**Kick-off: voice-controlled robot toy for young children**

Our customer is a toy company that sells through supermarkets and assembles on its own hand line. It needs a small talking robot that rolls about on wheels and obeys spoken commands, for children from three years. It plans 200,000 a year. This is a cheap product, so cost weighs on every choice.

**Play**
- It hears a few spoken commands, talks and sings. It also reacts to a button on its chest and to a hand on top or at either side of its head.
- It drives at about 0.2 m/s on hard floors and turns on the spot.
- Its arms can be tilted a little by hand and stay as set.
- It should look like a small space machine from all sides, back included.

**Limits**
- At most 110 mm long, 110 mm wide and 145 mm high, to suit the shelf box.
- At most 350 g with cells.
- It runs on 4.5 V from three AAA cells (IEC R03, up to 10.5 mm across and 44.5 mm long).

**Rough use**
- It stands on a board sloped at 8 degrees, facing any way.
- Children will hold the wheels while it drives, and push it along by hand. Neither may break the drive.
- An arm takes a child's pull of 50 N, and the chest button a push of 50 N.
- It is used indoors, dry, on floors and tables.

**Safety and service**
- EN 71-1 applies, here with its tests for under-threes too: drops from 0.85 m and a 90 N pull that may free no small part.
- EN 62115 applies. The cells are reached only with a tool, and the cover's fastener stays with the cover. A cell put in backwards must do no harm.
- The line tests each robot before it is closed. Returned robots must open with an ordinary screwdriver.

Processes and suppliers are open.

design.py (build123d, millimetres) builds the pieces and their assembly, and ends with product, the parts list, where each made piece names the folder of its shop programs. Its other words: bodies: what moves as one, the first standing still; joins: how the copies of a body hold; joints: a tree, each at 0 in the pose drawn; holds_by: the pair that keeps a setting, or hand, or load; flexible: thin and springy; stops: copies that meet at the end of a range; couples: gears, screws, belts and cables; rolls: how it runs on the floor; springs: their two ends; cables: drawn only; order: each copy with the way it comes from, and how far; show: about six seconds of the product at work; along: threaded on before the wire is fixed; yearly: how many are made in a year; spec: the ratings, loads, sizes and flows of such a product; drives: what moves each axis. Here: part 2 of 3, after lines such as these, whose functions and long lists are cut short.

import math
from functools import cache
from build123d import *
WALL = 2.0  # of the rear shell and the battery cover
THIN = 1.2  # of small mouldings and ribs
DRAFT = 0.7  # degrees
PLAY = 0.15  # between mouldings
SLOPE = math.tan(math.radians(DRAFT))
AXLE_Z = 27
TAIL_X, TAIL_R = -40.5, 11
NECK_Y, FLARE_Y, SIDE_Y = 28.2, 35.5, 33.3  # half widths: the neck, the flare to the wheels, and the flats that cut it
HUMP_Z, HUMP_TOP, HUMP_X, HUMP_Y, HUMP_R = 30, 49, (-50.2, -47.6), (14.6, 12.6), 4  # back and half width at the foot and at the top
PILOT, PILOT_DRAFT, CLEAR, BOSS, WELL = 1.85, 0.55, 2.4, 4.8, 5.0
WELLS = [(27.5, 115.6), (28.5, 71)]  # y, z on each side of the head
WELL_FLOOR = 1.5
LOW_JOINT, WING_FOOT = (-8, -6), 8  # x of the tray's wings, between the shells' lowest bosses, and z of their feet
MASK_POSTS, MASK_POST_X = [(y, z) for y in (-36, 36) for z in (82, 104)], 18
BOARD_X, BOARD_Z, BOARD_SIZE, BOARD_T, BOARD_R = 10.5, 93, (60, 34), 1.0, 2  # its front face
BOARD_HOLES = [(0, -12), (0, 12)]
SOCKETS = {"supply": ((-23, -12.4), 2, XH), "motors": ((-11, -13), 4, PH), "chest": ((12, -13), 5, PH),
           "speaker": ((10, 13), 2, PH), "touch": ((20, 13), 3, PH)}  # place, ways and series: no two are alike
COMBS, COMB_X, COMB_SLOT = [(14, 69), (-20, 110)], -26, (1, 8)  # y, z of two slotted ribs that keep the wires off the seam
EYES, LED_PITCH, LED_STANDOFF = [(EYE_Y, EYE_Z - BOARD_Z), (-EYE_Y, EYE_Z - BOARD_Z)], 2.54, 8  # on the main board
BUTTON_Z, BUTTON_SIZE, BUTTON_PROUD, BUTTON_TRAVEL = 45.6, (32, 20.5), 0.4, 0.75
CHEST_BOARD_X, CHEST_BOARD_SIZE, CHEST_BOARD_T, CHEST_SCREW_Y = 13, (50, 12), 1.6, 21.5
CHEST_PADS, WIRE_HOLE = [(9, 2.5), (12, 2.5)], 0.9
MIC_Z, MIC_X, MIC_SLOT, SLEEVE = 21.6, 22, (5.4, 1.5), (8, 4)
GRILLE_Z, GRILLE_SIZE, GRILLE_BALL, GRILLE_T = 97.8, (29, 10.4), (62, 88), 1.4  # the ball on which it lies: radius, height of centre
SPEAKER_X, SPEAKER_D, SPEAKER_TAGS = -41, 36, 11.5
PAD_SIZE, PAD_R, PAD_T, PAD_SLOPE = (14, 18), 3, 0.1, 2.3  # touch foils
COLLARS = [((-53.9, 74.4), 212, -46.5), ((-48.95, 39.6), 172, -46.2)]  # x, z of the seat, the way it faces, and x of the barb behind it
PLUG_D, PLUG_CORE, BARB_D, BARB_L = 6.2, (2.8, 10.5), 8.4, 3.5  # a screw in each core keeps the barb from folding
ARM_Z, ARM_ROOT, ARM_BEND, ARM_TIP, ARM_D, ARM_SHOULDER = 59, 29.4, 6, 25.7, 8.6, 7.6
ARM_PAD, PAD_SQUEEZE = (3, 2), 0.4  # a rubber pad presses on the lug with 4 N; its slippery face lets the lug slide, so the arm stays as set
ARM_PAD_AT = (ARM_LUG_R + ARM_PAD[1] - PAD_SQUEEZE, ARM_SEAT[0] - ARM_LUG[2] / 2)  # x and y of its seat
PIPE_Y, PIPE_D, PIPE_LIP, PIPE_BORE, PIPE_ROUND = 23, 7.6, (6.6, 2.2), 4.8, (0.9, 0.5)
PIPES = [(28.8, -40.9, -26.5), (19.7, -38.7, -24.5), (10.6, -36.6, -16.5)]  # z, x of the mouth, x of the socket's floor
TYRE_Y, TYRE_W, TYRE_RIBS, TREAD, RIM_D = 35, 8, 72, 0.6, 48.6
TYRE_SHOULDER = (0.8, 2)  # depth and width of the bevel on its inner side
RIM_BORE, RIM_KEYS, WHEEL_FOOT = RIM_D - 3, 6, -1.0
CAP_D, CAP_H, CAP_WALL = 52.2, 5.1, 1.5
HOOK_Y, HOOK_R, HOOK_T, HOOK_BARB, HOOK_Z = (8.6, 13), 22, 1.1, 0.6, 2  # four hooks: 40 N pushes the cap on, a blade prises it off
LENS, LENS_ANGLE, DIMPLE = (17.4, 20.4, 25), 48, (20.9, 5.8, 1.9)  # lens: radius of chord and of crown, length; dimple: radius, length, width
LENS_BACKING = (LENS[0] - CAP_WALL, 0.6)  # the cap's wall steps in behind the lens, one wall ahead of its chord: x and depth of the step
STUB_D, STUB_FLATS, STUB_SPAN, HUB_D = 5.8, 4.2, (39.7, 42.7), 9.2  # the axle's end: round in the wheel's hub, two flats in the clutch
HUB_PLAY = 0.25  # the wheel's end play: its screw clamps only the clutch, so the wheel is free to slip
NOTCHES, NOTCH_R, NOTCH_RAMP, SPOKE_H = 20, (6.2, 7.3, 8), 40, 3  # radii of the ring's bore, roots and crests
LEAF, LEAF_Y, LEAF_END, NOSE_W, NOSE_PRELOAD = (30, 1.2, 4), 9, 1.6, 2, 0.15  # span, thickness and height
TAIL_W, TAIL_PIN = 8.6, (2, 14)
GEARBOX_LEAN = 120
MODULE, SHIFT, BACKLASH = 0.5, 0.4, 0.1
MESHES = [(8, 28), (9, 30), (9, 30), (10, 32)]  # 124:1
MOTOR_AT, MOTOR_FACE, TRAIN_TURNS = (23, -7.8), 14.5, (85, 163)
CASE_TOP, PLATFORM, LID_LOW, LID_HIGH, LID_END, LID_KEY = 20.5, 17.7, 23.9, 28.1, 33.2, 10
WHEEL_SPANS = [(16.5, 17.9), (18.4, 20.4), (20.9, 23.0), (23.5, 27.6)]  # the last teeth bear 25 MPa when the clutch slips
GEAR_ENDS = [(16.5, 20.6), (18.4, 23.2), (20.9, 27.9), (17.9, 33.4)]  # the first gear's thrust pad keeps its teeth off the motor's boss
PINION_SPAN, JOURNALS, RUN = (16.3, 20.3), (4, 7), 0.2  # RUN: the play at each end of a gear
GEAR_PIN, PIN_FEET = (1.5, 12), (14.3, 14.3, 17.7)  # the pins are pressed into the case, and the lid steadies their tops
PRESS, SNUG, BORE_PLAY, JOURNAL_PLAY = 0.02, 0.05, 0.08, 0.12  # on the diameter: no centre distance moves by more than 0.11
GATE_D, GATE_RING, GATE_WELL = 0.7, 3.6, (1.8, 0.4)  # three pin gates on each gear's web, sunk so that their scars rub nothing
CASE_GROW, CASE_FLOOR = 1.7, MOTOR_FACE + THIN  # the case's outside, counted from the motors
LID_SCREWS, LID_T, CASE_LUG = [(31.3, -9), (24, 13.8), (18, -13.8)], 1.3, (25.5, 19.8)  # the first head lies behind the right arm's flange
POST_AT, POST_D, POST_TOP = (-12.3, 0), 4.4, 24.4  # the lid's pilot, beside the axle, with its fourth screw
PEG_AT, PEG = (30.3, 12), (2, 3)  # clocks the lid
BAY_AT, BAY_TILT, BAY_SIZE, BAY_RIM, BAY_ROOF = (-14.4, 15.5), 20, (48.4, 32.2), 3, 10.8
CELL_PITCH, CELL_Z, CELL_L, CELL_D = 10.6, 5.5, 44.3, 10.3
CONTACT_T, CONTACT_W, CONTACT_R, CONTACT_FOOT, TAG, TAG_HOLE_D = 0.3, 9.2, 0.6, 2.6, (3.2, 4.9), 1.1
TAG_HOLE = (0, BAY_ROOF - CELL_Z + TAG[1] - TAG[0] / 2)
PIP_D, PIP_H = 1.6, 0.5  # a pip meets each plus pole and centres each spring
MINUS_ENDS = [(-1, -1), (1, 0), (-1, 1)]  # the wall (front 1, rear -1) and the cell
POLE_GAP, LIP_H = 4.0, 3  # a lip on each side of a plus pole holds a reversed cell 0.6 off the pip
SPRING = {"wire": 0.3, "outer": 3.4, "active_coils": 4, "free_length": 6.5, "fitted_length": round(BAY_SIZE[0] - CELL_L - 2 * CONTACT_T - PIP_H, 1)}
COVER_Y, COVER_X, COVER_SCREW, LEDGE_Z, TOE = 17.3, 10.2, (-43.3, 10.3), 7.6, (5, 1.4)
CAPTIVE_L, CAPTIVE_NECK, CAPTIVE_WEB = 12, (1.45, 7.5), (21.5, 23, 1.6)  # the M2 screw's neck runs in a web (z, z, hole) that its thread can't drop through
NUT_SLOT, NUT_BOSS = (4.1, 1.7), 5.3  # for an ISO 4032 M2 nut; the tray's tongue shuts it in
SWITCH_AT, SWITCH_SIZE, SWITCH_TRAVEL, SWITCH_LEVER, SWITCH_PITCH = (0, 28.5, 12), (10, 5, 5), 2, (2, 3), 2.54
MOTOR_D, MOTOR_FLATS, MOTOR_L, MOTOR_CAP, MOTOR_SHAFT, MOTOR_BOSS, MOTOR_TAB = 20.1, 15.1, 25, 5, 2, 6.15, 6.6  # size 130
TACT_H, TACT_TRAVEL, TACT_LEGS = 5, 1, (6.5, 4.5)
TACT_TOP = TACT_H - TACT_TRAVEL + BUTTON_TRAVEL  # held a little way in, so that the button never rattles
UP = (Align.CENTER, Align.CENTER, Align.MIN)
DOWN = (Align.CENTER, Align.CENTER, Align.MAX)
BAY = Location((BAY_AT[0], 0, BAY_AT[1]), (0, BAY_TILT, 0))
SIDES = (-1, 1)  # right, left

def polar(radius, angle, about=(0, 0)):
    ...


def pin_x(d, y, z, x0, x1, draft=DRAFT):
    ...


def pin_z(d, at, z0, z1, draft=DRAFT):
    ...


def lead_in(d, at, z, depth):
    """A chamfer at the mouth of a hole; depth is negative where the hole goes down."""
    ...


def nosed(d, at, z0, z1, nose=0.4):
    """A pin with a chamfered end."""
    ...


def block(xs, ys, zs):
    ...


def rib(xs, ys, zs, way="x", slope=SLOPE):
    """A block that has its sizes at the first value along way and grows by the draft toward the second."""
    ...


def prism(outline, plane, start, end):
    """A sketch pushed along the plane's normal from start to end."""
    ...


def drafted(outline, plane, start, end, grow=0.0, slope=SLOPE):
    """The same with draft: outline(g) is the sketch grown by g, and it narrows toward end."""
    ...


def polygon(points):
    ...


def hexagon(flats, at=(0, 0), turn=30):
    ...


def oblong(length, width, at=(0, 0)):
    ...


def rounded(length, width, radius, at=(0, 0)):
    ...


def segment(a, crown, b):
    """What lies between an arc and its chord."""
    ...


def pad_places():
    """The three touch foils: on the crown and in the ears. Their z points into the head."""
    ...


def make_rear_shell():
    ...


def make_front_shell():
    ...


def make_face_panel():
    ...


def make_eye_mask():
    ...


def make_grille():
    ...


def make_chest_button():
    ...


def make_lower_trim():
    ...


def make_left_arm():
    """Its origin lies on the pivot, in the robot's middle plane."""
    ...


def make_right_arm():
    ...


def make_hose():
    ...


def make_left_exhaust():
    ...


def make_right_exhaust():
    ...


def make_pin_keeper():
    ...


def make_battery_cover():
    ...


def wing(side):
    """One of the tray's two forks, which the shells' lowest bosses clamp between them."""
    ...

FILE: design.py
def tongue():
    """Enters the nut's slot in the rear shell: it shuts the nut in, and places the tray's rear end."""
    (x, y), (flats, high) = COVER_SCREW, NUT_SLOT
    tip, low, top, root = x + flats / math.sqrt(3) + 0.1, HUMP_Z + 0.05, HUMP_Z + high - 0.05, -35.2
    side = polygon([(root, low), (tip + 0.6, low), (tip, low + 0.35), (tip, top - 0.35), (tip + 0.6, top), (root + 0.5, top)])
    return BAY.inverse() * prism(side, Plane.XZ, -y - flats / 2 + PLAY, -y + flats / 2 - PLAY)


def make_battery_tray():
    length, width = BAY_SIZE
    with BuildPart() as tray:
        with BuildSketch(Plane.XY.offset(BAY_RIM)):
            RectangleRounded(length + 2 * THIN, width + 2 * THIN, 1.4)
        extrude(amount=BAY_ROOF + THIN - BAY_RIM, taper=DRAFT)
        add([tongue(), *(wing(side) for side in SIDES)])
        add(rib((-length / 2, length / 2), (-width / 2 + 0.1, width / 2 - 0.1), (BAY_ROOF, BAY_RIM), "z", SLOPE * 0.8), mode=Mode.SUBTRACT)
        for end in SIDES:
            add(block((-length / 2 + 3, length / 2 - 3), (end * CELL_PITCH / 2 - 0.55, end * CELL_PITCH / 2 + 0.55),
                      (BAY_ROOF - 2.4, BAY_ROOF)))  # between the cells
            face, split = end * length / 2, end * CELL_PITCH / 2
            lips = (face - end * (CONTACT_T + 0.1), face - end * (CONTACT_T + 1.1))
            add(block((face, lips[1]), (split - 0.5, split + 0.5), (BAY_ROOF - LIP_H, BAY_ROOF)))  # the contacts slide in behind these lips
            add([block(lips, ys, (BAY_ROOF - LIP_H, BAY_ROOF)) for ys in ((split - 1.6, split + 1.6), (width / 2 - 1.9, width / 2), (-width / 2, 1.9 - width / 2))])
            for y in (cell * CELL_PITCH for minus, cell in MINUS_ENDS if minus != end):
                add([block(lips, (y + side * POLE_GAP / 2, y + side * (width / 2 - CELL_PITCH)), (BAY_ROOF - LIP_H, BAY_ROOF)) for side in SIDES])
            add(block((face, face - end * 1.1), (end * CELL_PITCH - TAG[0] / 2 - 0.2, end * CELL_PITCH + TAG[0] / 2 + 0.2),
                      (BAY_ROOF - 1, BAY_ROOF + 3)), mode=Mode.SUBTRACT)
    return tray.part


def link_outline():
    """Contacts lie flat with y toward the tray's roof; the origin is on a cell's axis."""
    return rounded(CONTACT_W + CELL_PITCH, BAY_ROOF - CONTACT_FOOT, CONTACT_R, (-CELL_PITCH / 2, (BAY_ROOF + CONTACT_FOOT) / 2 - CELL_Z))


def pip(x, z):
    return pin_z(PIP_D + 2 * PIP_H, (x, 0), z, z + PIP_H, 45)


def make_link_contact():
    with BuildPart() as contact:
        extrude(link_outline(), CONTACT_T)
        for x in (0, -CELL_PITCH):
            add(pip(x, CONTACT_T))
            add(pip(x, 0), mode=Mode.SUBTRACT)
    return contact.part


def end_outline():
    """x, y and corner radius, round the plate and its solder tag."""
    low, high = CONTACT_FOOT - CELL_Z, BAY_ROOF - CELL_Z
    half = [(CONTACT_W / 2, low, CONTACT_R), (CONTACT_W / 2, high, CONTACT_R), (TAG[0] / 2, high, 0.2), (TAG[0] / 2, high + TAG[1], CONTACT_R)]
    return half + [(-x, y, r) for x, y, r in half[::-1]]


def make_end_contact():
    with BuildPart() as contact:
        with BuildSketch() as plate:
            Polygon(*[p[:2] for p in end_outline()], align=None)
            for x, y, r in end_outline():
                fillet(plate.vertices().sort_by_distance((x, y, 0))[0], r)
            with Locations(TAG_HOLE):
                Circle(TAG_HOLE_D / 2, mode=Mode.SUBTRACT)
        extrude(amount=CONTACT_T)
        add(pip(0, CONTACT_T))
        add(pip(0, 0), mode=Mode.SUBTRACT)
    return contact.part


def make_contact_spring():
    with BuildPart() as spring:
        with BuildSketch():
            Circle(SPRING["outer"] / 2)
            Circle(SPRING["outer"] / 2 - SPRING["wire"], mode=Mode.SUBTRACT)
        extrude(amount=SPRING["fitted_length"])
    return spring.part


def make_touch_pad():
    with BuildPart() as pad:
        with BuildSketch():
            RectangleRounded(*PAD_SIZE, PAD_R)
        extrude(amount=PAD_T)
    return pad.part


def gear_places():
    """The axes of pinion, three compound gears and output gear, in the gearbox's frame."""
    spans = [MODULE * sum(mesh) / 2 for mesh in MESHES]
    first = polar(spans[0], TRAIN_TURNS[0], MOTOR_AT)
    second = polar(spans[1], TRAIN_TURNS[1], first)
    far = math.hypot(*second)
    swing = math.acos((spans[3] ** 2 + far ** 2 - spans[2] ** 2) / (2 * spans[3] * far))
    return [MOTOR_AT, first, second, polar(spans[3], math.degrees(math.atan2(second[1], second[0]) - swing)), (0, 0)]


def gear_angles():
    """How each is turned, so that all teeth mesh and the right wheel's lens stands at its angle."""
    angles = [LENS_ANGLE - GEARBOX_LEAN]
    for (small, large), a, b in list(zip(MESHES, GEARS, GEARS[1:]))[::-1]:
        way = math.degrees(math.atan2(b[1] - a[1], b[0] - a[0]))
        angles.insert(0, (way - (180 - large * (way + 180 - angles[0])) / small) % 360)
    return angles


def tip_radius(count):
    return MODULE * (count / 2 + 0.9 + (SHIFT if count < 17 else -SHIFT))


GEARS = gear_places()
ROOMS = [tip_radius(count) + 0.55 for count in (MESHES[0][0], *(large for _, large in MESHES))]  # radius that each needs in the case


def teeth(count):
    """An involute spur gear of 20 degrees, a tooth on +x. Pinions are shifted out and wheels in."""
    shift, pressure = SHIFT if count < 17 else -SHIFT, math.radians(20)
    base, root, tip = MODULE * count / 2 * math.cos(pressure), MODULE * (count / 2 - 1.2 + shift), tip_radius(count)
    involute = lambda a: math.tan(a) - a
    half = lambda r: math.degrees((math.pi / 2 + 2 * shift * math.tan(pressure) - BACKLASH / 2 / MODULE) / count + involute(pressure)
                                  - involute(math.acos(min(base / r, 1))))
    radii = [base, (base + tip) / 2, tip]
    with BuildSketch() as gear:
        with BuildLine():
            for k in range(count):
                mid = 360 * k / count
                for way in (-1, 1):
                    Line(polar(root, mid + way * half(base)), polar(base, mid + way * half(base)))
                    ThreePointArc(*[polar(r, mid + way * half(r)) for r in radii])
                Line(polar(tip, mid - half(tip)), polar(tip, mid + half(tip)))
                Line(polar(root, mid + half(base)), polar(root, mid + 360 / count - half(base)))
        make_face()
    return gear.sketch


def make_pinion():
    with BuildPart() as pinion:
        add(prism(teeth(MESHES[0][0]), Plane.XY, *PINION_SPAN))
        add(pin_z(MOTOR_SHAFT - 0.08, (0, 0), *PINION_SPAN, 0), mode=Mode.SUBTRACT)  # bites on the shaft's knurl
    return pinion.part


def compound_gear(k):
    (low, high), end, bore, (well, sunk_by) = WHEEL_SPANS[k], GEAR_ENDS[k][1], GEAR_PIN[0] + BORE_PLAY, GATE_WELL
    with BuildPart() as gear:
        add([prism(teeth(MESHES[k][1]), Plane.XY, low, high), prism(teeth(MESHES[k + 1][0]), Plane.XY, high, end)])
        add([pin_z(bore, (0, 0), low, end, 0), lead_in(bore, (0, 0), low, 0.25)], mode=Mode.SUBTRACT)
        with PolarLocations(GATE_RING, 3):
            add(pin_z(well, (0, 0), low, low + sunk_by, 15) - pin_z(GATE_D, (0, 0), low + sunk_by, low + 0.1, 0), mode=Mode.SUBTRACT)
    return gear.part


def make_first_gear():
    return compound_gear(0)


def make_second_gear():
    return compound_gear(1)


def make_third_gear():
    return compound_gear(2)


def stub_outline(grow):
    with BuildSketch() as outline:
        Circle(STUB_D / 2 + grow)
        Rectangle(2 * STUB_D, STUB_FLATS + 2 * grow, mode=Mode.INTERSECT)
    return outline.sketch


def make_output_gear():
    """Gear and axle in one. The flats drive the clutch, so the screw carries no torque."""
    (low, high), (start, end), (neck, tip) = WHEEL_SPANS[3], GEAR_ENDS[3], STUB_SPAN
    collar, stub = CASE_TOP + RUN, nosed(STUB_D, (0, 0), end, tip)
    with BuildPart() as gear:
        add(prism(teeth(MESHES[3][1]), Plane.XY, low, high))
        add([pin_z(JOURNALS[0] + 1, (0, 0), low, collar), nosed(JOURNALS[0], (0, 0), collar, start, 0.3)])
        add([pin_z(JOURNALS[1], (0, 0), high, end, 0.55), pin_z(JOURNALS[1] + 1.6, (0, 0), high, LID_HIGH - RUN, 0)])
        add(stub - [block((-STUB_D, STUB_D), (side * STUB_FLATS / 2, side * STUB_D), (neck, tip)) for side in SIDES])
        add(pin_z(11.6, (0, 0), low, low + 1.7) - pin_z(JOURNALS[0] + 1.6, (0, 0), low + 1.7, low), mode=Mode.SUBTRACT)  # cored to an even web
        add([pin_z(PILOT, (0, 0), tip, end, PILOT_DRAFT), pin_z(2, (0, 0), start, end - 1.6, PILOT_DRAFT)], mode=Mode.SUBTRACT)
    return gear.part


def cradle_outline(grow):
    """Round both motors, which lie flat to flat."""
    with BuildSketch() as outline:
        with Locations((MOTOR_AT[0], 0)):
            SlotCenterToCenter(-2 * MOTOR_AT[1], MOTOR_D + 2 * grow, rotation=90)
            Rectangle(40, MOTOR_FLATS - 2 * MOTOR_AT[1] + 2 * grow, mode=Mode.INTERSECT)
    return outline.sketch


def lid_screws():
    """Their places, and the tops of their bosses."""
    return [*((at, CASE_TOP) for at in LID_SCREWS), (POST_AT, POST_TOP)]


def make_gear_case():
    """Two of these, face to face, hold both motors. Each carries one motor's gears on its back."""
    other, (lug_x, lug_y) = (MOTOR_AT[0], -MOTOR_AT[1]), CASE_LUG
    with BuildPart() as case:
        add(drafted(cradle_outline, Plane.XY, CASE_TOP, 0, CASE_GROW))
        add(pin_z(2 * (ROOMS[2] + THIN), GEARS[2], CASE_TOP, MOTOR_FACE))
        add([pin_z(2 * (ROOMS[k] + THIN), GEARS[k], CASE_TOP, CASE_TOP - 1.4, 0) for k in (3, 4)])  # the platform that reaches over the battery tray
        add([pin_z(JOURNALS[0] + 3, GEARS[4], CASE_TOP, PLATFORM, 0), pin_z(4.6, GEARS[3], CASE_TOP, PIN_FEET[2] - 0.9, 0)])
        add([pin_z(POST_D + 2, POST_AT, CASE_TOP, CASE_TOP - 1.4, 0), nosed(POST_D, POST_AT, CASE_TOP, POST_TOP)])
        for y, top in ((-lug_y, 2), (lug_y, 6)):  # an ear for its own screw, a boss for the other's
            wall = math.copysign(MOTOR_FLATS / 2 - MOTOR_AT[1] + CASE_GROW, y)
            add([pin_z(BOSS, (lug_x, y), 0, top), rib((lug_x - BOSS / 2 + 0.15, lug_x + BOSS / 2 - 0.15), (y, wall * 0.96), (top, 0), "z")])
            add(prism(polygon([(wall * 0.96, 0), (wall * 1.02, 0), (wall * 1.005, CASE_TOP), (wall * 0.96, CASE_TOP)]),
                      Plane.YZ, lug_x - BOSS / 2 - 0.1, lug_x + BOSS / 2 + 0.1))
        add(drafted(cradle_outline, Plane.XY, 0, MOTOR_FACE, 0.3), mode=Mode.SUBTRACT)
        add(drafted(cradle_outline, Plane.XY, CASE_TOP, CASE_FLOOR, CASE_GROW - THIN - 0.05), mode=Mode.SUBTRACT)
        add(pin_z(2 * ROOMS[2], GEARS[2], CASE_TOP, CASE_FLOOR), mode=Mode.SUBTRACT)
        add([pin_z(BOSS, at, CASE_TOP, CASE_FLOOR, -DRAFT) for at in (*LID_SCREWS, PEG_AT)])
        pads = [start - RUN for start, _ in GEAR_ENDS[:3]]
        add([pin_z(d, at, floor, pad, 0) for d, at, floor, pad in zip((4, 4, 2.8), GEARS[1:], (CASE_FLOOR, CASE_FLOOR, CASE_TOP), pads)])  # thrust pads
        add([pin_z(2.6, at, CASE_FLOOR, foot - 0.8, 0) for at, foot in zip(GEARS[1:3], PIN_FEET)])  # the pins' floors
        add(pin_z(MOTOR_BOSS + 2.4, other, MOTOR_FACE, MOTOR_L - MOTOR_FACE)
            - pin_z(MOTOR_BOSS + 0.2, other, MOTOR_FACE, 0, -DRAFT))  # holds the other motor's tail
        add(rib((MOTOR_AT[0] + 8, 40), (other[1] - 2, other[1] + 2), (MOTOR_FACE, -1), "z"), mode=Mode.SUBTRACT)  # its wires leave here
        add(pin_z(MOTOR_BOSS + 0.1, MOTOR_AT, MOTOR_FACE, CASE_FLOOR, 0), mode=Mode.SUBTRACT)
        for at, foot, pad in zip(GEARS[1:], PIN_FEET, pads):
            add([pin_z(GEAR_PIN[0] - PRESS, at, foot, pad, 0), lead_in(GEAR_PIN[0] - PRESS, at, pad, -0.15)], mode=Mode.SUBTRACT)
        add(pin_z(JOURNALS[0] + JOURNAL_PLAY, GEARS[4], CASE_TOP, PLATFORM), mode=Mode.SUBTRACT)
        add([pin_z(PILOT, at, top, MOTOR_FACE, PILOT_DRAFT) for at, top in lid_screws()], mode=Mode.SUBTRACT)
        toward_post = Plane(PEG_AT, x_dir=Vector(POST_AT) - Vector(PEG_AT))
        add(drafted(lambda g: oblong(PEG[0] + 0.4 + 2 * g, PEG[0] + SNUG + 2 * g), toward_post, CASE_TOP, CASE_FLOOR), mode=Mode.SUBTRACT)
        add([pin_z(CLEAR, (lug_x, -lug_y), 0, 3, 0), pin_z(PILOT, (lug_x, lug_y), 0, 7, PILOT_DRAFT)], mode=Mode.SUBTRACT)
    return case.part


def lid_rooms(grow=0.0):
    """The gears' rooms under the lid, grown by grow. The last stage stands higher."""
    rooms = [*((r, at, LID_LOW) for r, at in zip(ROOMS[:4], GEARS)), (ROOMS[4], GEARS[4], LID_HIGH), (tip_radius(MESHES[3][0]) + 0.5, GEARS[3], LID_HIGH)]
    return [pin_z(2 * (r + grow), at, CASE_TOP, top + grow) for r, at, top in rooms]


def make_gear_lid():
    with BuildPart() as lid:
        add(prism(cradle_outline(CASE_GROW), Plane.XY, CASE_TOP, CASE_TOP + LID_T))
        add(lid_rooms(THIN))
        add([pin_z(POST_D + 2, POST_AT, CASE_TOP, POST_TOP + LID_T), nosed(PEG[0], PEG_AT, CASE_TOP, CASE_TOP - PEG[1])])
        add(drafted(lambda g: hexagon(LID_KEY + 2 * g), Plane.XY, LID_HIGH, LID_END, 0.05))  # keyed between the shells
        with PolarLocations(0, 4):  # these ribs set the gearbox between the rear shell's sides
            add(rib((LID_KEY / 2 - 1, 8), (-0.55, 0.55), (SIDE_Y - WALL - 0.3, LID_HIGH + 0.5), "z"))
        add(lid_rooms(), mode=Mode.SUBTRACT)
        add([pin_z(3.6, GEARS[k + 1], LID_LOW, GEAR_ENDS[k][1] + RUN) for k in (0, 1)])
        for at, foot, (_, end), roof in zip(GEARS[1:], PIN_FEET, GEAR_ENDS, (LID_LOW, LID_LOW, LID_HIGH)):
            add(pin_z(3.8, at, roof, foot + GEAR_PIN[1] + 1.1))
            add([pin_z(GEAR_PIN[0] + SNUG, at, CASE_TOP, foot + GEAR_PIN[1] + 0.2, 0), lead_in(GEAR_PIN[0] + SNUG, at, end + RUN, 0.45)], mode=Mode.SUBTRACT)
        bearing = JOURNALS[1] + JOURNAL_PLAY
        add([pin_z(bearing, GEARS[4], WHEEL_SPANS[3][1], LID_END, 0.55), lead_in(bearing - 0.1, GEARS[4], LID_HIGH, 0.4)], mode=Mode.SUBTRACT)
        add(pin_z(POST_D + JOURNAL_PLAY, POST_AT, CASE_TOP, POST_TOP), mode=Mode.SUBTRACT)
        add([pin_z(CLEAR, at, top, top + LID_T, 0) for at, top in lid_screws()], mode=Mode.SUBTRACT)
    return lid.part


def at_hooks(section, grow=0.0):
    """What a ring of that section leaves at the cap's four hooks."""
    hoop = Solid.revolve(Plane.XZ * polygon(section), 360, Axis.Z)
    return [part for side in SIDES for part in (hoop & hook_lane(side, grow)).solids()]


def hook_lane(side, grow=0.0):
    return rib((-40, 40), (side * (HOOK_Y[0] - grow), side * (HOOK_Y[1] + grow)), (-2, TYRE_W + 2), "z")


def hook_windows():
    """Under the wheel's four ledges, through its web."""
    bore, ledge = RIM_BORE / 2 + 0.1, HOOK_R + 0.1
    return at_hooks([(ledge - 0.9, -2), (bore + 0.1, -2), (bore, HOOK_Z + 0.2), (ledge, HOOK_Z + 0.35), (ledge - 0.6, HOOK_Z + 0.35)], 0.5)


def notch_outline(grow):
    """The clutch's ring, a notch on +y."""
    _, root, crest = NOTCH_R
    half = math.degrees((crest - root) / math.tan(math.radians(NOTCH_RAMP)) / crest)
    return polygon([polar(r * (1 + grow / crest), 90 + 360 / NOTCHES * k + off) for k in range(NOTCHES) for r, off in ((crest, -half), (root, 0), (crest, half))])


def make_wheel():
    foot, (neck, tip), hub = GEAR_ENDS[3][1] - TYRE_Y, (y - TYRE_Y for y in STUB_SPAN), HUB_D / 2
    with BuildPart() as wheel:
        with BuildSketch(Plane.XZ):
            lean = SLOPE * TYRE_W
            Polygon((0, foot), (hub - 0.3, foot), (hub, WHEEL_FOOT),
                    (RIM_D / 2 + 1.5, WHEEL_FOOT), (RIM_D / 2 + 1.5, 0), (RIM_D / 2, 0), (RIM_D / 2 - lean, TYRE_W), (RIM_BORE / 2, TYRE_W),
                    (RIM_BORE / 2 - lean, 0.4), (hub, 0.4), (hub - lean, neck - HUB_PLAY), (0, neck - HUB_PLAY), align=None)
        revolve(axis=Axis.Z)
        add(drafted(notch_outline, Plane.XY, 0, tip - 0.3, 0.1, 1.4 * SLOPE) - pin_z(2 * NOTCH_R[0], (0, 0), tip, -1))
        with PolarLocations(0, RIM_KEYS):
            add(rib((hub - 0.5, RIM_BORE / 2 + 0.3), (-0.5, 0.5), (SPOKE_H, 0), "z"))  # spokes
            add(rib((RIM_D / 2 - 0.5, RIM_D / 2 + 0.6), (-1, 1), (TYRE_W - 2, 0), "z"))  # keys that drive the tyre
        add(rib((RIM_BORE / 2 - 1.3, RIM_BORE / 2 + 0.3), (-0.9, 0.9), (TYRE_W - 0.5, 0), "z"))  # clocks the cap
        add(at_hooks([(HOOK_R + 0.1, HOOK_Z), (HOOK_R + 1.2, HOOK_Z - 0.6), (HOOK_R + 1.2, HOOK_Z + 3.1), (HOOK_R + 0.1, HOOK_Z + 1.7)], 0.3))
        add(hook_windows(), mode=Mode.SUBTRACT)
        add([pin_z(STUB_D + JOURNAL_PLAY, (0, 0), foot, neck), lead_in(STUB_D, (0, 0), foot, 0.2)], mode=Mode.SUBTRACT)
    return wheel.part


def make_clutch():
    """A bridge on the axle's flats carries both leaves. The noses are drawn as moulded: the ring spreads them."""
    (neck, top), (span, thick, high) = (y - TYRE_Y for y in STUB_SPAN), LEAF
    x, y, low, point = span / 2 + LEAF_END, LEAF_Y + thick, top - high, NOTCH_R[1] - NOSE_PRELOAD
    ramp = lambda across: point + across * math.tan(math.radians(NOTCH_RAMP))
    nose = lambda g: polygon([(way * (across + g / 2), at - g) for way in SIDES
                              for across, at in ((0.15, ramp(0.15)), (NOSE_W / 2, ramp(NOSE_W / 2)), (NOSE_W / 2, LEAF_Y + thick / 2))[::way]])
    with BuildPart() as clutch:
        add(drafted(lambda g: rounded(2 * (x + g), 2 * (y + g), 2 + g), Plane.XY, top, low, 0.025))
        add(drafted(lambda g: rounded(span + 2 * g, 2 * (LEAF_Y + g), 0.8 + g), Plane.XY, low, top, 0.025), mode=Mode.SUBTRACT)
        with PolarLocations(0, 2):
            add(drafted(nose, Plane.XY, top, low, slope=2 * SLOPE) - pin_z(2 * NOTCH_R[2], (0, 0), low, low + 1, 45))  # with a lead-in
        add(prism(rounded(2 * x, HUB_D, 1), Plane.XY, top, top + THIN))
        add(pin_z(HUB_D - 0.6, (0, 0), top, neck))
        add([prism(stub_outline(SNUG / 2), Plane.XY, neck, top), drafted(stub_outline, Plane.XY, neck, neck + 0.35, 0.35, 1)], mode=Mode.SUBTRACT)
        add(pin_z(CLEAR, (0, 0), top, top + THIN, 0), mode=Mode.SUBTRACT)
    return clutch.part


def make_tyre():
    step, (deep, wide) = 360 / TYRE_RIBS, TYRE_SHOULDER
    with BuildPart() as tyre:
        with BuildSketch():
            Polygon(*[polar(r, step * (k + f) - 90 - LENS_ANGLE) for k in range(TYRE_RIBS)
                      for f, r in ((-0.25, AXLE_Z), (0.25, AXLE_Z), (0.42, AXLE_Z - TREAD), (0.58, AXLE_Z - TREAD))], align=None)
            Circle(RIM_D / 2 - 0.15, mode=Mode.SUBTRACT)
        extrude(amount=TYRE_W)
        with BuildSketch(Plane.XZ):
            Polygon((AXLE_Z - deep, 0), (AXLE_Z + deep, 0), (AXLE_Z + deep, 2 * wide), align=None)
        revolve(axis=Axis.Z, mode=Mode.SUBTRACT)
        with PolarLocations(0, RIM_KEYS):
            add(block((RIM_D / 2 - 1, RIM_D / 2 + 0.7), (-1.1, 1.1), (0, TYRE_W - 1.9)), mode=Mode.SUBTRACT)
    return tyre.part


def cap_dome(depth, radius):
    """All that lies more than depth under the cap's dome, out to that radius."""
    rise = CAP_H - 0.9
    ball = ((CAP_D / 2) ** 2 + rise ** 2) / (2 * rise)
    at = lambda r: (r, TYRE_W + CAP_H - ball + math.sqrt((ball - depth) ** 2 - r * r))
    with BuildPart() as dome:
        with BuildSketch(Plane.XZ):
            with BuildLine():
                ThreePointArc(at(0), at(radius / 2), at(radius))
                Polyline(at(radius), (radius + SLOPE * at(radius)[1], 0), (0, 0), at(0))
            make_face()
        revolve(axis=Axis.Z)
    return dome.part.rotate(Axis.Z, 90)

def make_wheel_cap():
    (chord, crown, length), (dimple_r, dimple_l, dimple_w) = LENS, DIMPLE
    lens = lambda g: segment((chord - 0.3 * g, -length / 2 - 1.7 * g), (crown + 4 * g, 0), (chord - 0.3 * g, length / 2 + 1.7 * g))
    with BuildPart() as cap:
        add(cap_dome(0, CAP_D / 2) & block((-30, 30), (-30, 30), (TYRE_W, 20)))
        fillet(cap.edges().filter_by(GeomType.CIRCLE).filter_by(lambda e: e.radius < CAP_D / 2 + 0.02).sort_by(Axis.Z)[-1], 0.5)
        add(pin_z(RIM_BORE - 0.2, (0, 0), TYRE_W + 0.5, TYRE_W - 2.8, 0))  # the spigot
        backing = block((LENS_BACKING[0], 30), (-30, 30), (0, 20)) - cap_dome(CAP_WALL + LENS_BACKING[1], CAP_D / 2)
        add(cap_dome(CAP_WALL, RIM_BORE / 2 - 1.4) - backing, mode=Mode.SUBTRACT)
        add(drafted(lens, Plane.XY, TYRE_W + 4, TYRE_W, 1.9, 0.5) - cap_dome(1.1, CAP_D / 2), mode=Mode.SUBTRACT)
        add(prism(oblong(dimple_l, dimple_w, (-dimple_r, 0)), Plane.XY, TYRE_W, 20) - cap_dome(0.7, CAP_D / 2), mode=Mode.SUBTRACT)
        add(block((RIM_BORE / 2 - 2, RIM_BORE / 2), (-1.1, 1.1), (0, TYRE_W - 0.3)), mode=Mode.SUBTRACT)
        add([hook_lane(side, 1.2) & block((-30, 30), (-30, 30), (0, TYRE_W)) for side in SIDES], mode=Mode.SUBTRACT)
        add(at_hooks([(HOOK_R - HOOK_T + 0.1, 0.7), (HOOK_R - 0.1, 0.7), (HOOK_R + HOOK_BARB, HOOK_Z - 0.1), (HOOK_R + HOOK_BARB, HOOK_Z + 0.05),
                      (HOOK_R, HOOK_Z + 0.2), (HOOK_R, TYRE_W + 1), (HOOK_R - HOOK_T - 0.05, TYRE_W + 1)]))
    return cap.part


def make_tail_wheel():
    half, band, ribs = TAIL_W / 2, 1.8, 48
    with BuildPart() as wheel:
        with BuildSketch(Plane.XZ):
            with BuildLine():
                Polyline((TAIL_R - 0.3, 0), ((TAIL_PIN[0] + RUN) / 2, 0), ((TAIL_PIN[0] + RUN) / 2, half + 0.3),
                         (2.4, half + 0.3), (2.5, 1.4), (TAIL_R - 2.6, 1.4), (TAIL_R - 2.5, half), (TAIL_R - 1.3, half))
                ThreePointArc((TAIL_R - 1.3, half), (TAIL_R - 0.6, half - 1.1), (TAIL_R - 0.3, band))
                Line((TAIL_R - 0.3, band), (TAIL_R - 0.3, 0))
            make_face()
            mirror(about=Plane.XZ)
        revolve(axis=Axis.Z)
        with BuildSketch():
            Polygon(*[polar(r, 360 / ribs * (k + f)) for k in range(ribs) for f, r in ((-0.28, TAIL_R), (0.28, TAIL_R), (0.5, TAIL_R - 0.25))], align=None)
            Circle(TAIL_R - 1, mode=Mode.SUBTRACT)
        extrude(amount=band - 0.3, both=True)
    return wheel.part


def socket_pins(name):
    """Where the pins of a socket lie on the main board."""
    (x, y), ways, kind = SOCKETS[name]
    return [(x + kind["pitch"] * (k - (ways - 1) / 2), y) for k in range(ways)]


def make_main_board():
    with BuildPart() as board:
        with BuildSketch():
            RectangleRounded(*BOARD_SIZE, BOARD_R)
            with Locations(*BOARD_HOLES):
                Circle(CLEAR / 2, mode=Mode.SUBTRACT)
            with Locations(*[(x + way * LED_PITCH / 2, y) for x, y in EYES for way in SIDES]):
                Circle(0.45, mode=Mode.SUBTRACT)
            for name, (_, _, kind) in SOCKETS.items():
                with Locations(*socket_pins(name)):
                    Circle(kind["hole"] / 2, mode=Mode.SUBTRACT)
        extrude(amount=BOARD_T)
    return board.part


def make_chest_board():
    with BuildPart() as board:
        with BuildSketch():
            RectangleRounded(*CHEST_BOARD_SIZE, BOARD_R)
            with GridLocations(2 * CHEST_SCREW_Y, 0, 2, 1):
                Circle(CLEAR / 2, mode=Mode.SUBTRACT)
            with GridLocations(*TACT_LEGS, 2, 2), Locations((0, 0)):
                Circle(0.55, mode=Mode.SUBTRACT)
            with Locations(*CHEST_PADS):
                Circle(WIRE_HOLE / 2, mode=Mode.SUBTRACT)
        extrude(amount=CHEST_BOARD_T)
    return board.part


# Bought parts
def make_motor():
    with BuildPart() as motor:
        for less, top, length in ((0, 0, MOTOR_L - MOTOR_CAP), (1, MOTOR_CAP - MOTOR_L, MOTOR_CAP)):  # can and end cap
            with BuildSketch(Plane.XY.offset(top)):
                Circle((MOTOR_D - less) / 2)
                Rectangle(MOTOR_D + 1, MOTOR_FLATS - less, mode=Mode.INTERSECT)
            extrude(amount=-length)
        fillet(motor.faces().sort_by(Axis.Z)[-1].edges(), 0.9)
        Cylinder(MOTOR_BOSS / 2, 1.6, align=UP)
        Cylinder(MOTOR_SHAFT / 2 + 0.02, 5.2, mode=Mode.SUBTRACT)
        with Locations((0, 0, -MOTOR_L)):
            Cylinder(MOTOR_BOSS / 2, 1.5, align=DOWN)
            with GridLocations(2 * MOTOR_TAB, 0, 2, 1):
                Box(0.4, 2, 3, align=DOWN)
    return motor.part


def make_motor_shaft():
    with BuildPart() as shaft:
        with Locations((0, 0, -2.5)):
            Cylinder(MOTOR_SHAFT / 2, 11.5, align=UP)
        chamfer(shaft.edges().group_by(Axis.Z)[-1], 0.2)
    return shaft.part


def make_motor_capacitor():
    """Lies across the motor's terminals, round its rear bearing."""
    x, y = MOTOR_TAB + 0.45, 5.8
    with BuildPart() as capacitor:
        add([pin_x(2.2, y, 0, -2, 2, 0), pin_x(0.5, y, 0, -x - 0.25, x + 0.25, 0)])
        add([block((way * x - 0.25, way * x + 0.25), (-0.5, y), (-0.2, 0.2)) for way in SIDES])
    return capacitor.part


def make_speaker():
    r = SPEAKER_D / 2
    with BuildPart() as speaker:
        with BuildSketch(Plane.XZ):  # gasket, basket and magnet
            Polygon((0, -2.6), (r - 3, -2.6), (r - 2.8, -0.6), (r - 2, -0.6), (r - 2, 0), (r, 0), (r, -1.1),
                    (r - 2.3, -1.1), (r - 2.6, -3.1), (9, -3.1), (9, -4.6), (8.6, -5), (0, -5), align=None)
        revolve(axis=Axis.Z)
        with PolarLocations(SPEAKER_TAGS, 6):
            Cylinder(1.3, 12, mode=Mode.SUBTRACT)
        with Locations((0, -SPEAKER_TAGS, -3.1)):
            Box(5.1, 3.6, 0.7, align=DOWN)  # terminals
    return speaker.part


def make_speaker_cone():
    r = SPEAKER_D / 2
    with BuildPart() as cone:
        with BuildSketch(Plane.XZ):
            line = [(r - 2, -0.6), (r - 2.8, -0.6), (r - 3.8, -0.4), (r - 4.8, -0.6), (6.5, -2), (3.3, -1.1), (0, -0.8)]
            Polygon(*line, *[(x, z + 0.25) for x, z in line[::-1]], align=None)
        revolve(axis=Axis.Z)
    return cone.part


def make_microphone():
    with BuildPart() as capsule:
        Cylinder(3, 2.7, align=UP)
        fillet(capsule.edges().filter_by(GeomType.CIRCLE), 0.2)
        with GridLocations(2.2, 0, 2, 1):
            Cylinder(0.65, 0.2, align=DOWN)
    return capsule.part


def make_microphone_sleeve():
    d, length = SLEEVE
    with BuildPart() as sleeve:
        Cylinder(d / 2, length, align=UP)
        Cylinder(2.95, length - 1, align=UP, mode=Mode.SUBTRACT)
        Cylinder(1.5, length, align=UP, mode=Mode.SUBTRACT)
    return sleeve.part


def make_arm_pad():
    with BuildPart() as pad:
        Cylinder(ARM_PAD[0] / 2, ARM_PAD[1], align=UP)
    return pad.part


def make_power_switch():
    length, width, high = SWITCH_SIZE
    with BuildPart() as body:
        Box(length, width, high, align=UP)
        with Locations((0, 0, high)):
            Box(SWITCH_LEVER[0] + 0.2 + SWITCH_TRAVEL, SWITCH_LEVER[0] + 0.2, 2, mode=Mode.SUBTRACT)
        with GridLocations(SWITCH_PITCH, 0, 3, 1):
            Box(0.8, 0.5, 3.2, align=DOWN)
    return body.part


def make_power_lever():
    with BuildPart() as lever:
        with Locations((-SWITCH_TRAVEL / 2, 0, SWITCH_SIZE[2] - 0.95)):
            Box(SWITCH_LEVER[0], SWITCH_LEVER[0], SWITCH_LEVER[1] + 0.95, align=UP)
    return lever.part


def make_tact_switch():
    with BuildPart() as body:
        Box(6, 6, 3.5, align=UP)
        with Locations((0, 0, 3.5)):
            Cylinder(1.85, 2 * (0.8 + TACT_TRAVEL), mode=Mode.SUBTRACT)
        with Locations((0, 0, 1.3)), GridLocations(*TACT_LEGS, 2, 2):
            Box(0.3, 0.7, 4.3, align=DOWN)
            Box(0.8, 0.7, 0.3, align=DOWN)
    return body.part


def make_tact_plunger():
    with BuildPart() as plunger:
        with Locations((0, 0, TACT_TOP)):
            Cylinder(1.75, TACT_H - 2.7, align=DOWN)
        chamfer(plunger.edges().group_by(Axis.Z)[-1], 0.15)
    return plunger.part


def make_led():
    with BuildPart() as led:
        Cylinder(2.9, 1, align=UP)
        Cylinder(2.5, 8.6, align=UP)
        fillet(led.edges().group_by(Axis.Z)[-1], 2.4)
        with GridLocations(LED_PITCH, 0, 2, 1):
            Box(0.5, 0.5, LED_STANDOFF + BOARD_T + 1.4, align=DOWN)
    return led.part


def connector(name):
    _, ways, kind = SOCKETS[name]
    length = kind["pitch"] * (ways - 1) + kind["ends"]
    with BuildPart() as socket:
        with Locations((0, -0.55)):
            Box(length, kind["width"], kind["header"], align=UP)
            Box(length - 1, kind["width"] - 1.2, kind["mated"], align=UP)
        with GridLocations(kind["pitch"], 0, ways, 1):
            Box(kind["pin"], kind["pin"], 3.2, align=DOWN)
    return socket.part


def make_cell():
    with BuildPart() as cell:
        Cylinder(CELL_D / 2, CELL_L - 1.2, align=UP)
        chamfer(cell.edges().filter_by(GeomType.CIRCLE), 0.45)
        Cylinder(1.85, CELL_L, align=UP)
    return cell.part


def screw(d, length, head_d, head_h, point):
    """A pan head with a cross recess; the shank points to -z."""
    with BuildPart() as part:
        with BuildSketch(Plane.XZ):
            Polygon((0, -length), (point[0] / 2, -length), (d / 2, point[1] - length), (d / 2, 0), (head_d / 2, 0),
                    (head_d / 2, head_h * 0.52), (head_d * 0.32, head_h), (0, head_h), align=None)
        revolve(axis=Axis.Z)
        with Locations((0, 0, head_h)):
            Box(2, 0.5, 1.8, mode=Mode.SUBTRACT)
            Box(0.5, 2, 1.8, mode=Mode.SUBTRACT)
    return part.part


def make_cover_screw():
    d, length = CAPTIVE_NECK
    with BuildPart() as captive:
        add(screw(2, CAPTIVE_L, 4, 1.6, (1.5, 0.24)))
        add(pin_z(3, (0, 0), 0, -length, 0) - pin_z(d, (0, 0), 0, -length, 0), mode=Mode.SUBTRACT)
    return captive.part


def make_nut():
    with BuildPart() as nut:
        with BuildSketch():
            RegularPolygon(2, 6, major_radius=False)
            Circle(1, mode=Mode.SUBTRACT)
        extrude(amount=1.6)
    return nut.part


def dowel(d, length):
    with BuildPart() as part:
        Cylinder(d / 2, length, align=UP)
        chamfer(part.edges().filter_by(GeomType.CIRCLE), d / 10)
    return part.part


# Where things stand. Of each pair but the link contacts, copy 1 is on the right and copy 2 on the left.
def facing(origin, way, x_dir=None):
    return Plane(origin, x_dir=x_dir, z_dir=way).location


FORWARD, BACK, DOWNWARD = (1, 0, 0), (-1, 0, 0), (0, 0, -1)
LEAN = polar(1, GEARBOX_LEAN)
GEARBOX = [facing((0, 0, AXLE_Z), (0, side, 0), (LEAN[0], 0, LEAN[1])) for side in SIDES]
TURNED = [Location((*at, 0), angle) for at, angle in zip(GEARS, gear_angles())]
MOTORS = [frame * Location((*MOTOR_AT, MOTOR_FACE)) for frame in GEARBOX]
WHEELS = [frame * TURNED[4] * Location((0, 0, TYRE_Y)) for frame in GEARBOX]
MAIN_BOARD = facing((BOARD_X, 0, BOARD_Z), BACK, (0, -1, 0))
ON_BOARD = {name: MAIN_BOARD * Location((*at, BOARD_T)) for name, (at, _, _) in SOCKETS.items()}
CHEST_BOARD = facing((CHEST_BOARD_X - CHEST_BOARD_T, 0, BUTTON_Z), FORWARD, (0, 1, 0))
TACT = CHEST_BOARD * Location((0, 0, CHEST_BOARD_T))
SPEAKER = facing((SPEAKER_X, 0, GRILLE_Z), BACK, (0, -1, 0))
MICROPHONE = facing((MIC_X - 3.7, 0, MIC_Z), FORWARD, (0, 1, 0))
SWITCH = facing(SWITCH_AT, DOWNWARD, FORWARD)


def bay_end(end, cell, inward=0.0):
    """On the axis of a cell (-1 right, 0, 1 left), at the front (1) or rear (-1) wall of the bay, facing into it."""
    return BAY * facing((end * (BAY_SIZE[0] / 2 - inward), cell * CELL_PITCH, CELL_Z), (-end, 0, 0), (0, -end, 0))


if __name__ == "__main__":
    long_screw, short_screw = screw(2.2, 9.5, 4.2, 1.8, (0.4, 1.76)), screw(2.2, 6.5, 4.2, 1.8, (0.4, 1.76))
    hose_screw = screw(3.5, 9.5, 6.6, 2.9, (0.7, 2.8))
    wheel, clutch, tyre, cap, case, lid = make_wheel(), make_clutch(), make_tyre(), make_wheel_cap(), make_gear_case(), make_gear_lid()
    pinion, first_gear, second_gear, third_gear, output_gear = make_pinion(), make_first_gear(), make_second_gear(), make_third_gear(), make_output_gear()
    motor, motor_shaft, capacitor, gear_pin = make_motor(), make_motor_shaft(), make_motor_capacitor(), dowel(*GEAR_PIN)
    link, end_contact, spring, cell, pad, led = make_link_contact(), make_end_contact(), make_contact_spring(), make_cell(), make_touch_pad(), make_led()
    assembly = Compound(children=[
        Location((0, 0, 0)) * make_rear_shell(),  # Rear shell-1
        Location((0, 0, 0)) * make_front_shell(),  # Front shell-1
        Location((0, 0, 0)) * make_face_panel(),  # Face panel-1
        Location((0, 0, 0)) * make_eye_mask(),  # Eye mask-1
        Location((0, 0, 0)) * make_grille(),  # Speaker grille-1
        Location((0, 0, 0)) * make_chest_button(),  # Chest button-1
        Location((0, 0, 0)) * make_lower_trim(),  # Lower trim-1
        Location((0, 0, ARM_Z)) * make_right_arm(),  # Right arm-1
        Location((0, 0, ARM_Z)) * make_left_arm(),  # Left arm-1
        *[facing((ARM_PAD_AT[0], side * ARM_PAD_AT[1], ARM_Z), BACK) * make_arm_pad() for side in SIDES],  # Arm pad
        Location((0, 0, 0)) * make_hose(),  # Hose-1
        Location((0, 0, 0)) * make_right_exhaust(),  # Right exhaust-1
        Location((0, 0, 0)) * make_left_exhaust(),  # Left exhaust-1
        Location((0, 0, 0)) * make_battery_cover(),  # Battery cover-1
        facing((TAIL_X, 0, TAIL_R), (0, 1, 0), DOWNWARD) * make_tail_wheel(),  # Tail wheel-1
        facing((TAIL_X, -TAIL_PIN[1] / 2, TAIL_R), (0, 1, 0)) * dowel(*TAIL_PIN),  # Tail pin-1
        Location((0, 0, 0)) * make_pin_keeper(),  # Pin keeper-1
        *[place * wheel for place in WHEELS],  # Wheel
        *[place * clutch for place in WHEELS],  # Clutch
        *[place * tyre for place in WHEELS],  # Tyre
        *[place * cap for place in WHEELS],  # Wheel cap
        *[frame * case for frame in GEARBOX],  # Gear case
        *[frame * lid for frame in GEARBOX],  # Gear lid
        *[place * motor for place in MOTORS],  # Motor
        *[place * motor_shaft for place in MOTORS],  # Motor shaft
        *[place * Location((0, 0, -MOTOR_L - 1.7)) * capacitor for place in MOTORS],  # Motor capacitor
        *[frame * TURNED[0] * pinion for frame in GEARBOX],  # Pinion
        *[frame * TURNED[1] * first_gear for frame in GEARBOX],  # First gear
        *[frame * TURNED[2] * second_gear for frame in GEARBOX],  # Second gear
        *[frame * TURNED[3] * third_gear for frame in GEARBOX],  # Third gear
        *[frame * TURNED[4] * output_gear for frame in GEARBOX],  # Output gear
        *[frame * Location((*at, foot)) * gear_pin for frame in GEARBOX for at, foot in zip(GEARS[1:], PIN_FEET)],  # Gear pin
        BAY * make_battery_tray(),  # Battery tray-1
        *[bay_end(end, -end) * link for end in SIDES],  # Link contact
        *[bay_end(end, end) * end_contact for end in SIDES],  # End contact
        *[bay_end(*end, CONTACT_T) * spring for end in MINUS_ENDS],  # Contact spring
        *[bay_end(*end, CONTACT_T + SPRING["fitted_length"]) * cell for end in MINUS_ENDS],  # Cell
        SWITCH * make_power_switch(),  # Power switch-1
        SWITCH * make_power_lever(),  # Power lever-1
        MAIN_BOARD * make_main_board(),  # Main board-1
        *[MAIN_BOARD * Location((*at, -LED_STANDOFF), (180, 0, 0)) * led for at in EYES],  # Eye LED
        ON_BOARD["supply"] * connector("supply"),  # Supply connector-1
        ON_BOARD["speaker"] * connector("speaker"),  # Two-way connector-1
        ON_BOARD["touch"] * connector("touch"),  # Three-way connector-1
        ON_BOARD["motors"] * connector("motors"),  # Four-way connector-1
        ON_BOARD["chest"] * connector("chest"),  # Five-way connector-1
        CHEST_BOARD * make_chest_board(),  # Chest board-1
        TACT * make_tact_switch(),  # Tact switch-1
        TACT * make_tact_plunger(),  # Tact plunger-1
        SPEAKER * make_speaker(),  # Speaker-1
        SPEAKER * make_speaker_cone(),  # Speaker cone-1
        MICROPHONE * make_microphone(),  # Microphone-1
        facing((MIC_X - SLEEVE[1], 0, MIC_Z), FORWARD) * make_microphone_sleeve(),  # Microphone sleeve-1
        *[place * pad for place in pad_places()],  # Touch pad
        *[facing((-WELL_FLOOR - 0.1, side * y, z), BACK) * long_screw for side in SIDES for y, z in WELLS],  # Shell screw
        *[facing((LOW_JOINT[0] - WELL_FLOOR, side * PIPE_Y, PIPES[2][0]), BACK) * long_screw for side in SIDES],  # Shell screw
        *[facing((MASK_POST_X - 1.3, y, z), BACK) * short_screw for y, z in MASK_POSTS],  # Face screw
        *[MAIN_BOARD * Location((*at, BOARD_T)) * short_screw for at in BOARD_HOLES],  # Board screw
        *[facing((CHEST_BOARD_X - CHEST_BOARD_T, side * CHEST_SCREW_Y, BUTTON_Z), BACK) * short_screw for side in SIDES],  # Board screw
        *[frame * Location((*at, top + LID_T)) * short_screw for frame in GEARBOX for at, top in lid_screws()],  # Gearbox screw
        *[frame * Location((CASE_LUG[0], -CASE_LUG[1], 2)) * short_screw for frame in GEARBOX],  # Gearbox screw
        *[frame * TURNED[4] * Location((0, 0, STUB_SPAN[1] + THIN)) * short_screw for frame in GEARBOX],  # Wheel screw
        *[facing((barb + BARB_L, 0, z), FORWARD) * hose_screw for (_, z), _, barb in COLLARS],  # Hose screw
        facing((*COVER_SCREW, CAPTIVE_WEB[0]), DOWNWARD) * make_cover_screw(),  # Cover screw-1
        Location((*COVER_SCREW, HUMP_Z)) * make_nut(),  # Cover nut-1
    ])


def spot(place, *point):
    return tuple(round(v, 2) for v in (place * Location(point)).position)


def wire(colour, *points, d=0.8):
    """Stranded wire through these points: 28 AWG (1.4 A steady), or with d = 1, 26 AWG (2.2 A)."""
    ways = [Vector(b) - Vector(a) for a, b in zip((points[0], *points), (*points[1:], points[-1]))]
    return {"d": d, "finish": f"{colour} plastic", "through": [["body", list(p), [round(v, 3) for v in way.normalized()]] for p, way in zip(points, ways)]}


def plugged(name, k):
    """The last stretch of a wire, into way k of its plug."""
    (x, y), top = socket_pins(name)[k], BOARD_T + SOCKETS[name][2]["mated"]
    return [spot(MAIN_BOARD, x, y, top + 3), spot(MAIN_BOARD, x, y, top)]


def looped(name, k, place):
    """The same after its place in a comb and a slack loop in the middle of the head, so that the shells can part by 50 while plugged."""
    x, y = socket_pins(name)[k]
    way = 1 if y < 0 else -1  # up through the lower comb, or down through the upper one
    comb_y, comb_z = COMBS[y > 0]
    held = [(round(COMB_X - COMB_SLOT[1] + 0.7 + 1.1 * place, 1), comb_y, comb_z + way * step) for step in (-2.5, 0, 2.5)]
    loop = [spot(MAIN_BOARD, x, y + way * inward, back) for inward, back in ((15, 42), (29, 39), (30, 29), (18, 25), (4, 21))]
    return [*held, *loop, *plugged(name, k)]


def motor_wires(place, ways, *via):
    """From the terminals out of the case, and by way of those points to the comb."""
    z = -MOTOR_L - 2.5
    outer = [(MOTOR_TAB + 0.2, -0.5, z), (11, 0.3, z + 0.3), (13.5, 0.6, z + 0.6)]
    inner = [(-MOTOR_TAB, -1, z), (-4.6, -4.4, z), (0, -5.8, z), (5, -4, z), (9, -1.2, z + 1), (13.5, -0.8, z + 1.5)]
    return [wire(colour, *(spot(place, *p) for p in start), *((x + 1.1 * n, y - n, z) for x, y, z in via), *looped("motors", k, 5 - k))
            for n, (k, colour, start) in enumerate(zip(ways, ("red", "black"), (outer, inner)))]


def switch_pin(k):
    """0 is the common pin; the lever, pushed forward, joins it to pin 1."""
    return spot(SWITCH, SWITCH_PITCH * k, 0, -3.2)


def made(folder, material, finish, **more):
    return {"folder": folder, "material": material, "finish": finish, **more}


def both(*names):
    return [[f"{name}-{n}" for name in names] for n in (1, 2)]


def put(names, way, travel):
    return {"put": [names] if isinstance(names, str) else list(names), "from": list(way), "travel": travel}


def copies(name, *numbers):
    return [f"{name}-{n}" for n in numbers]


GREEN, BLACK, WHITE = "#9ccb1c plastic", "#1c1d22 plastic", "white plastic"
MOTOR_NAME, SWITCH_NAME, TACT_NAME, SPEAKER_NAME = (
    "small brushed DC motor 130, 3 V, 12000 rpm, knurled 2 mm shaft", "slide switch SPDT, 10 x 5, 2 A, 2 mm travel, lever 3",
    "tact push switch, 6 mm square, 5 high, long travel 1 mm, 2 N, straight legs", "small loudspeaker 36 x 5, 8 ohm, 1 W")
HANDS = [(1, "right", (0, -1, 0), (0, 1, 0)), (2, "left", (0, 1, 0), (0, -1, 0))]  # copy, name, outward, inward
STAGES = [("motor", "Pinion"), ("first gear", "First gear"), ("second gear", "Second gear"), ("third gear", "Third gear"), ("wheel", "Output gear")]
ARMS = [("right", "Right arm-1"), ("left", "Left arm-1")]
CONNECTORS = {"supply": "Supply connector", "motors": "Four-way connector", "chest": "Five-way connector",
              "speaker": "Two-way connector", "touch": "Three-way connector"}
BAY_MOUTH = [-round(v, 4) for v in (math.sin(math.radians(BAY_TILT)), 0, math.cos(math.radians(BAY_TILT)))]

product = {
    "name": "AT smart robot, voice-controlled toy",
    "yearly": 200000,
    "pieces": {
        "Rear shell": made("rear_shell", "ABS", GREEN),
        "Front shell": made("front_shell", "ABS", GREEN),
        "Face panel": made("face_panel", "PC", "dark grey clear"),
        "Eye mask": made("eye_mask", "ABS", BLACK),
        "Speaker grille": made("grille", "ABS", BLACK),
        "Chest button": made("chest_button", "ABS", BLACK),
        "Lower trim": made("lower_trim", "ABS", BLACK),
        "Right arm": made("right_arm", "PA6 GF30", BLACK),
        "Left arm": made("left_arm", "PA6 GF30", BLACK),
        "Hose": made("hose", "TPE", "black rubber"),
        "Right exhaust": made("right_exhaust", "ABS", "silver paint"),
        "Left exhaust": made("left_exhaust", "ABS", "silver paint"),
        "Battery cover": made("battery_cover", "ABS", GREEN),
        "Battery tray": made("battery_tray", "ABS", GREEN),
        "Tail wheel": made("tail_wheel", "acetal (POM)", BLACK),
        "Pin keeper": made("pin_keeper", "ABS", GREEN),
        "Wheel": made("wheel", "ABS", BLACK),
        "Clutch": made("clutch", "acetal (POM)", WHITE, flexible=True),
        "Tyre": made("tyre", "TPE", "black rubber"),
        "Wheel cap": made("wheel_cap", "ABS", GREEN),
        "Gear case": made("gear_case", "acetal (POM)", "light grey plastic"),
        "Gear lid": made("gear_lid", "acetal (POM)", "light grey plastic"),
        "Pinion": made("pinion", "PA6", WHITE),
        "First gear": made("first_gear", "acetal (POM)", WHITE),
        "Second gear": made("second_gear", "PA6", WHITE),
        "Third gear": made("third_gear", "acetal (POM)", WHITE),
        "Output gear": made("output_gear", "PA6", WHITE),
        "Link contact": made("link_contact", "brass C260", "nickel"),
        "End contact": made("end_contact", "brass C260", "nickel"),
        "Contact spring": made("contact_spring", "spring steel", "nickel"),
        "Touch pad": made("touch_pad", "copper", "copper"),
        "Main board": made("main_board", "FR4", "green"),
        "Chest board": made("chest_board", "FR4", "green"),
        "Motor": {"bought": MOTOR_NAME, "material": "steel", "finish": "zinc steel", "grams": 16.6},
        "Motor shaft": {"bought": MOTOR_NAME, "material": "steel", "finish": "steel", "grams": 0.27},
        "Motor capacitor": {"bought": "axial ceramic capacitor 100 nF 50 V", "material": "ceramic", "finish": "orange plastic", "grams": 0.1},
        "Power switch": {"bought": SWITCH_NAME, "material": "zinc steel", "finish": "zinc steel", "grams": 0.7},
        "Power lever": {"bought": SWITCH_NAME, "material": "pom", "finish": "black plastic", "grams": 0.03},
        "Tact switch": {"bought": TACT_NAME, "material": "pa6", "finish": "black plastic", "grams": 0.25},
        "Tact plunger": {"bought": TACT_NAME, "material": "pom", "finish": "grey plastic", "grams": 0.03},
        "Speaker": {"bought": SPEAKER_NAME, "material": "zinc steel", "finish": "zinc steel", "grams": 9.7},
        "Speaker cone": {"bought": SPEAKER_NAME, "material": "polyester film", "finish": "black", "grams": 0.27, "flexible": True},
        "Microphone": {"bought": "electret microphone, 6 mm, -42 dB, with two solder pads", "material": "aluminium", "finish": "aluminium", "grams": 0.25},
        "Microphone sleeve": {"bought": "rubber holder for a 6 mm microphone capsule", "material": "silicone", "finish": "black rubber", "grams": 0.13},
        "Arm pad": {"bought": "self-adhesive rubber glide pad, 3 dia x 2, 45 Shore A, faced with UHMW-PE film", "material": "rubber", "finish": "black rubber", "grams": 0.02},
        "Eye LED": {"bought": "yellow diffused LED lamp, 5 mm, 20 mA, leads cropped", "material": "epoxy", "finish": "yellow plastic", "grams": 0.25},
        "Two-way connector": {"bought": "JST PH 2-way header with keyed plug, 2 A", "material": "pa6", "finish": WHITE, "grams": 0.2},
        "Three-way connector": {"bought": "JST PH 3-way header with keyed plug, 2 A", "material": "pa6", "finish": WHITE, "grams": 0.28},
        "Four-way connector": {"bought": "JST PH 4-way header with keyed plug, 2 A", "material": "pa6", "finish": WHITE, "grams": 0.36},
        "Five-way connector": {"bought": "JST PH 5-way header with keyed plug, 2 A", "material": "pa6", "finish": WHITE, "grams": 0.44},
        "Supply connector": {"bought": "JST XH 2-way header with keyed plug, 3 A", "material": "pa6", "finish": WHITE, "grams": 0.4},
        "Cell": {"bought": "CELL AAA", "grams": 11.5},
        "Gear pin": {"bought": "ISO2338 1.5x12"},
        "Tail pin": {"bought": "ISO2338 2x14"},
        "Shell screw": {"bought": "TAPPING 2.2x9.5"},
        "Face screw": {"bought": "TAPPING 2.2x6.5"},
        "Board screw": {"bought": "TAPPING 2.2x6.5"},
        "Gearbox screw": {"bought": "TAPPING 2.2x6.5"},
        "Wheel screw": {"bought": "TAPPING 2.2x6.5"},
        "Hose screw": {"bought": "TAPPING 3.5x9.5"},
        "Cover screw": {"bought": "captive pan head screw M2 x 12, cross recess, necked shank", "material": "steel", "finish": "zinc steel", "grams": 0.33,
                        "threads": [{"male": True, "d": 2, "pitch": 0.4, "from": [0, 0, -CAPTIVE_NECK[1]], "to": [0, 0, -CAPTIVE_L]}]},
        "Cover nut": {"bought": "ISO4032 M2"},
    },
    "bodies": {
        "body": ["Rear shell-1", "Front shell-1"],
        # wheel and axle turn as one until the clutch slips
        **{f"{hand} wheel": [f"{name}-{n}" for name in ("Wheel", "Tyre", "Wheel cap", "Clutch", "Wheel screw", "Output gear")] for n, hand, *_ in HANDS},
        **{f"{hand} arm": [copy] for hand, copy in ARMS},
        **{f"{hand} motor": [f"Motor shaft-{n}", f"Pinion-{n}"] for n, hand, *_ in HANDS},
        **{f"{hand} {stage}": [f"{name}-{n}"] for n, hand, *_ in HANDS for stage, name in STAGES[1:4]},
        "tail wheel": ["Tail wheel-1"],
        "chest button": ["Chest button-1", "Tact plunger-1"],  # two loose parts that the switch's spring keeps together
        "power lever": ["Power lever-1"],
    },
    "joins": [
        *[[*pair, "press"] for pair in both("Tyre", "Wheel")],  # stretched on, over six keys
        *[[*pair, "press"] for pair in both("Pinion", "Motor shaft")],
        *[[*pair, "snap"] for pair in both("Wheel cap", "Wheel")],
        *[[*pair, "solder"] for pair in both("Motor capacitor", "Motor")],
        *[[name, "Rear shell-1", "glue"]
          for name in ("Speaker grille-1", "Speaker-1", "Right exhaust-1", "Left exhaust-1", "Power switch-1", *copies("Touch pad", 1, 2, 3))],
        ["Hose-1", "Rear shell-1", "snap"],
        *[[name, "Front shell-1", "glue"] for name in ("Lower trim-1", *copies("Arm pad", 1, 2))],
        ["Face panel-1", "Eye mask-1", "glue"],  # a film of adhesive over the whole face, but for the eyes
        ["Microphone sleeve-1", "Front shell-1", "press"],  # the rubber is squeezed between pocket and capsule
        ["Microphone-1", "Microphone sleeve-1", "press"],
        ["Pin keeper-1", "Battery cover-1", "glue"],
        *[[f"Gear pin-{3 * n - k}", f"Gear case-{n}", "press"] for n in (1, 2) for k in (2, 1, 0)],
        *[[name, "Battery tray-1", "glue"] for name in (*copies("Link contact", 1, 2), *copies("End contact", 1, 2))],
        *[[f"Contact spring-{k + 1}", name, "solder"] for k, name in enumerate(("End contact-1", "Link contact-2", "Link contact-1"))],
        *[[name, "Main board-1", "solder"] for name in (*copies("Eye LED", 1, 2), *(f"{name}-1" for name in CONNECTORS.values()))],
        ["Tact switch-1", "Chest board-1", "solder"],
    ],
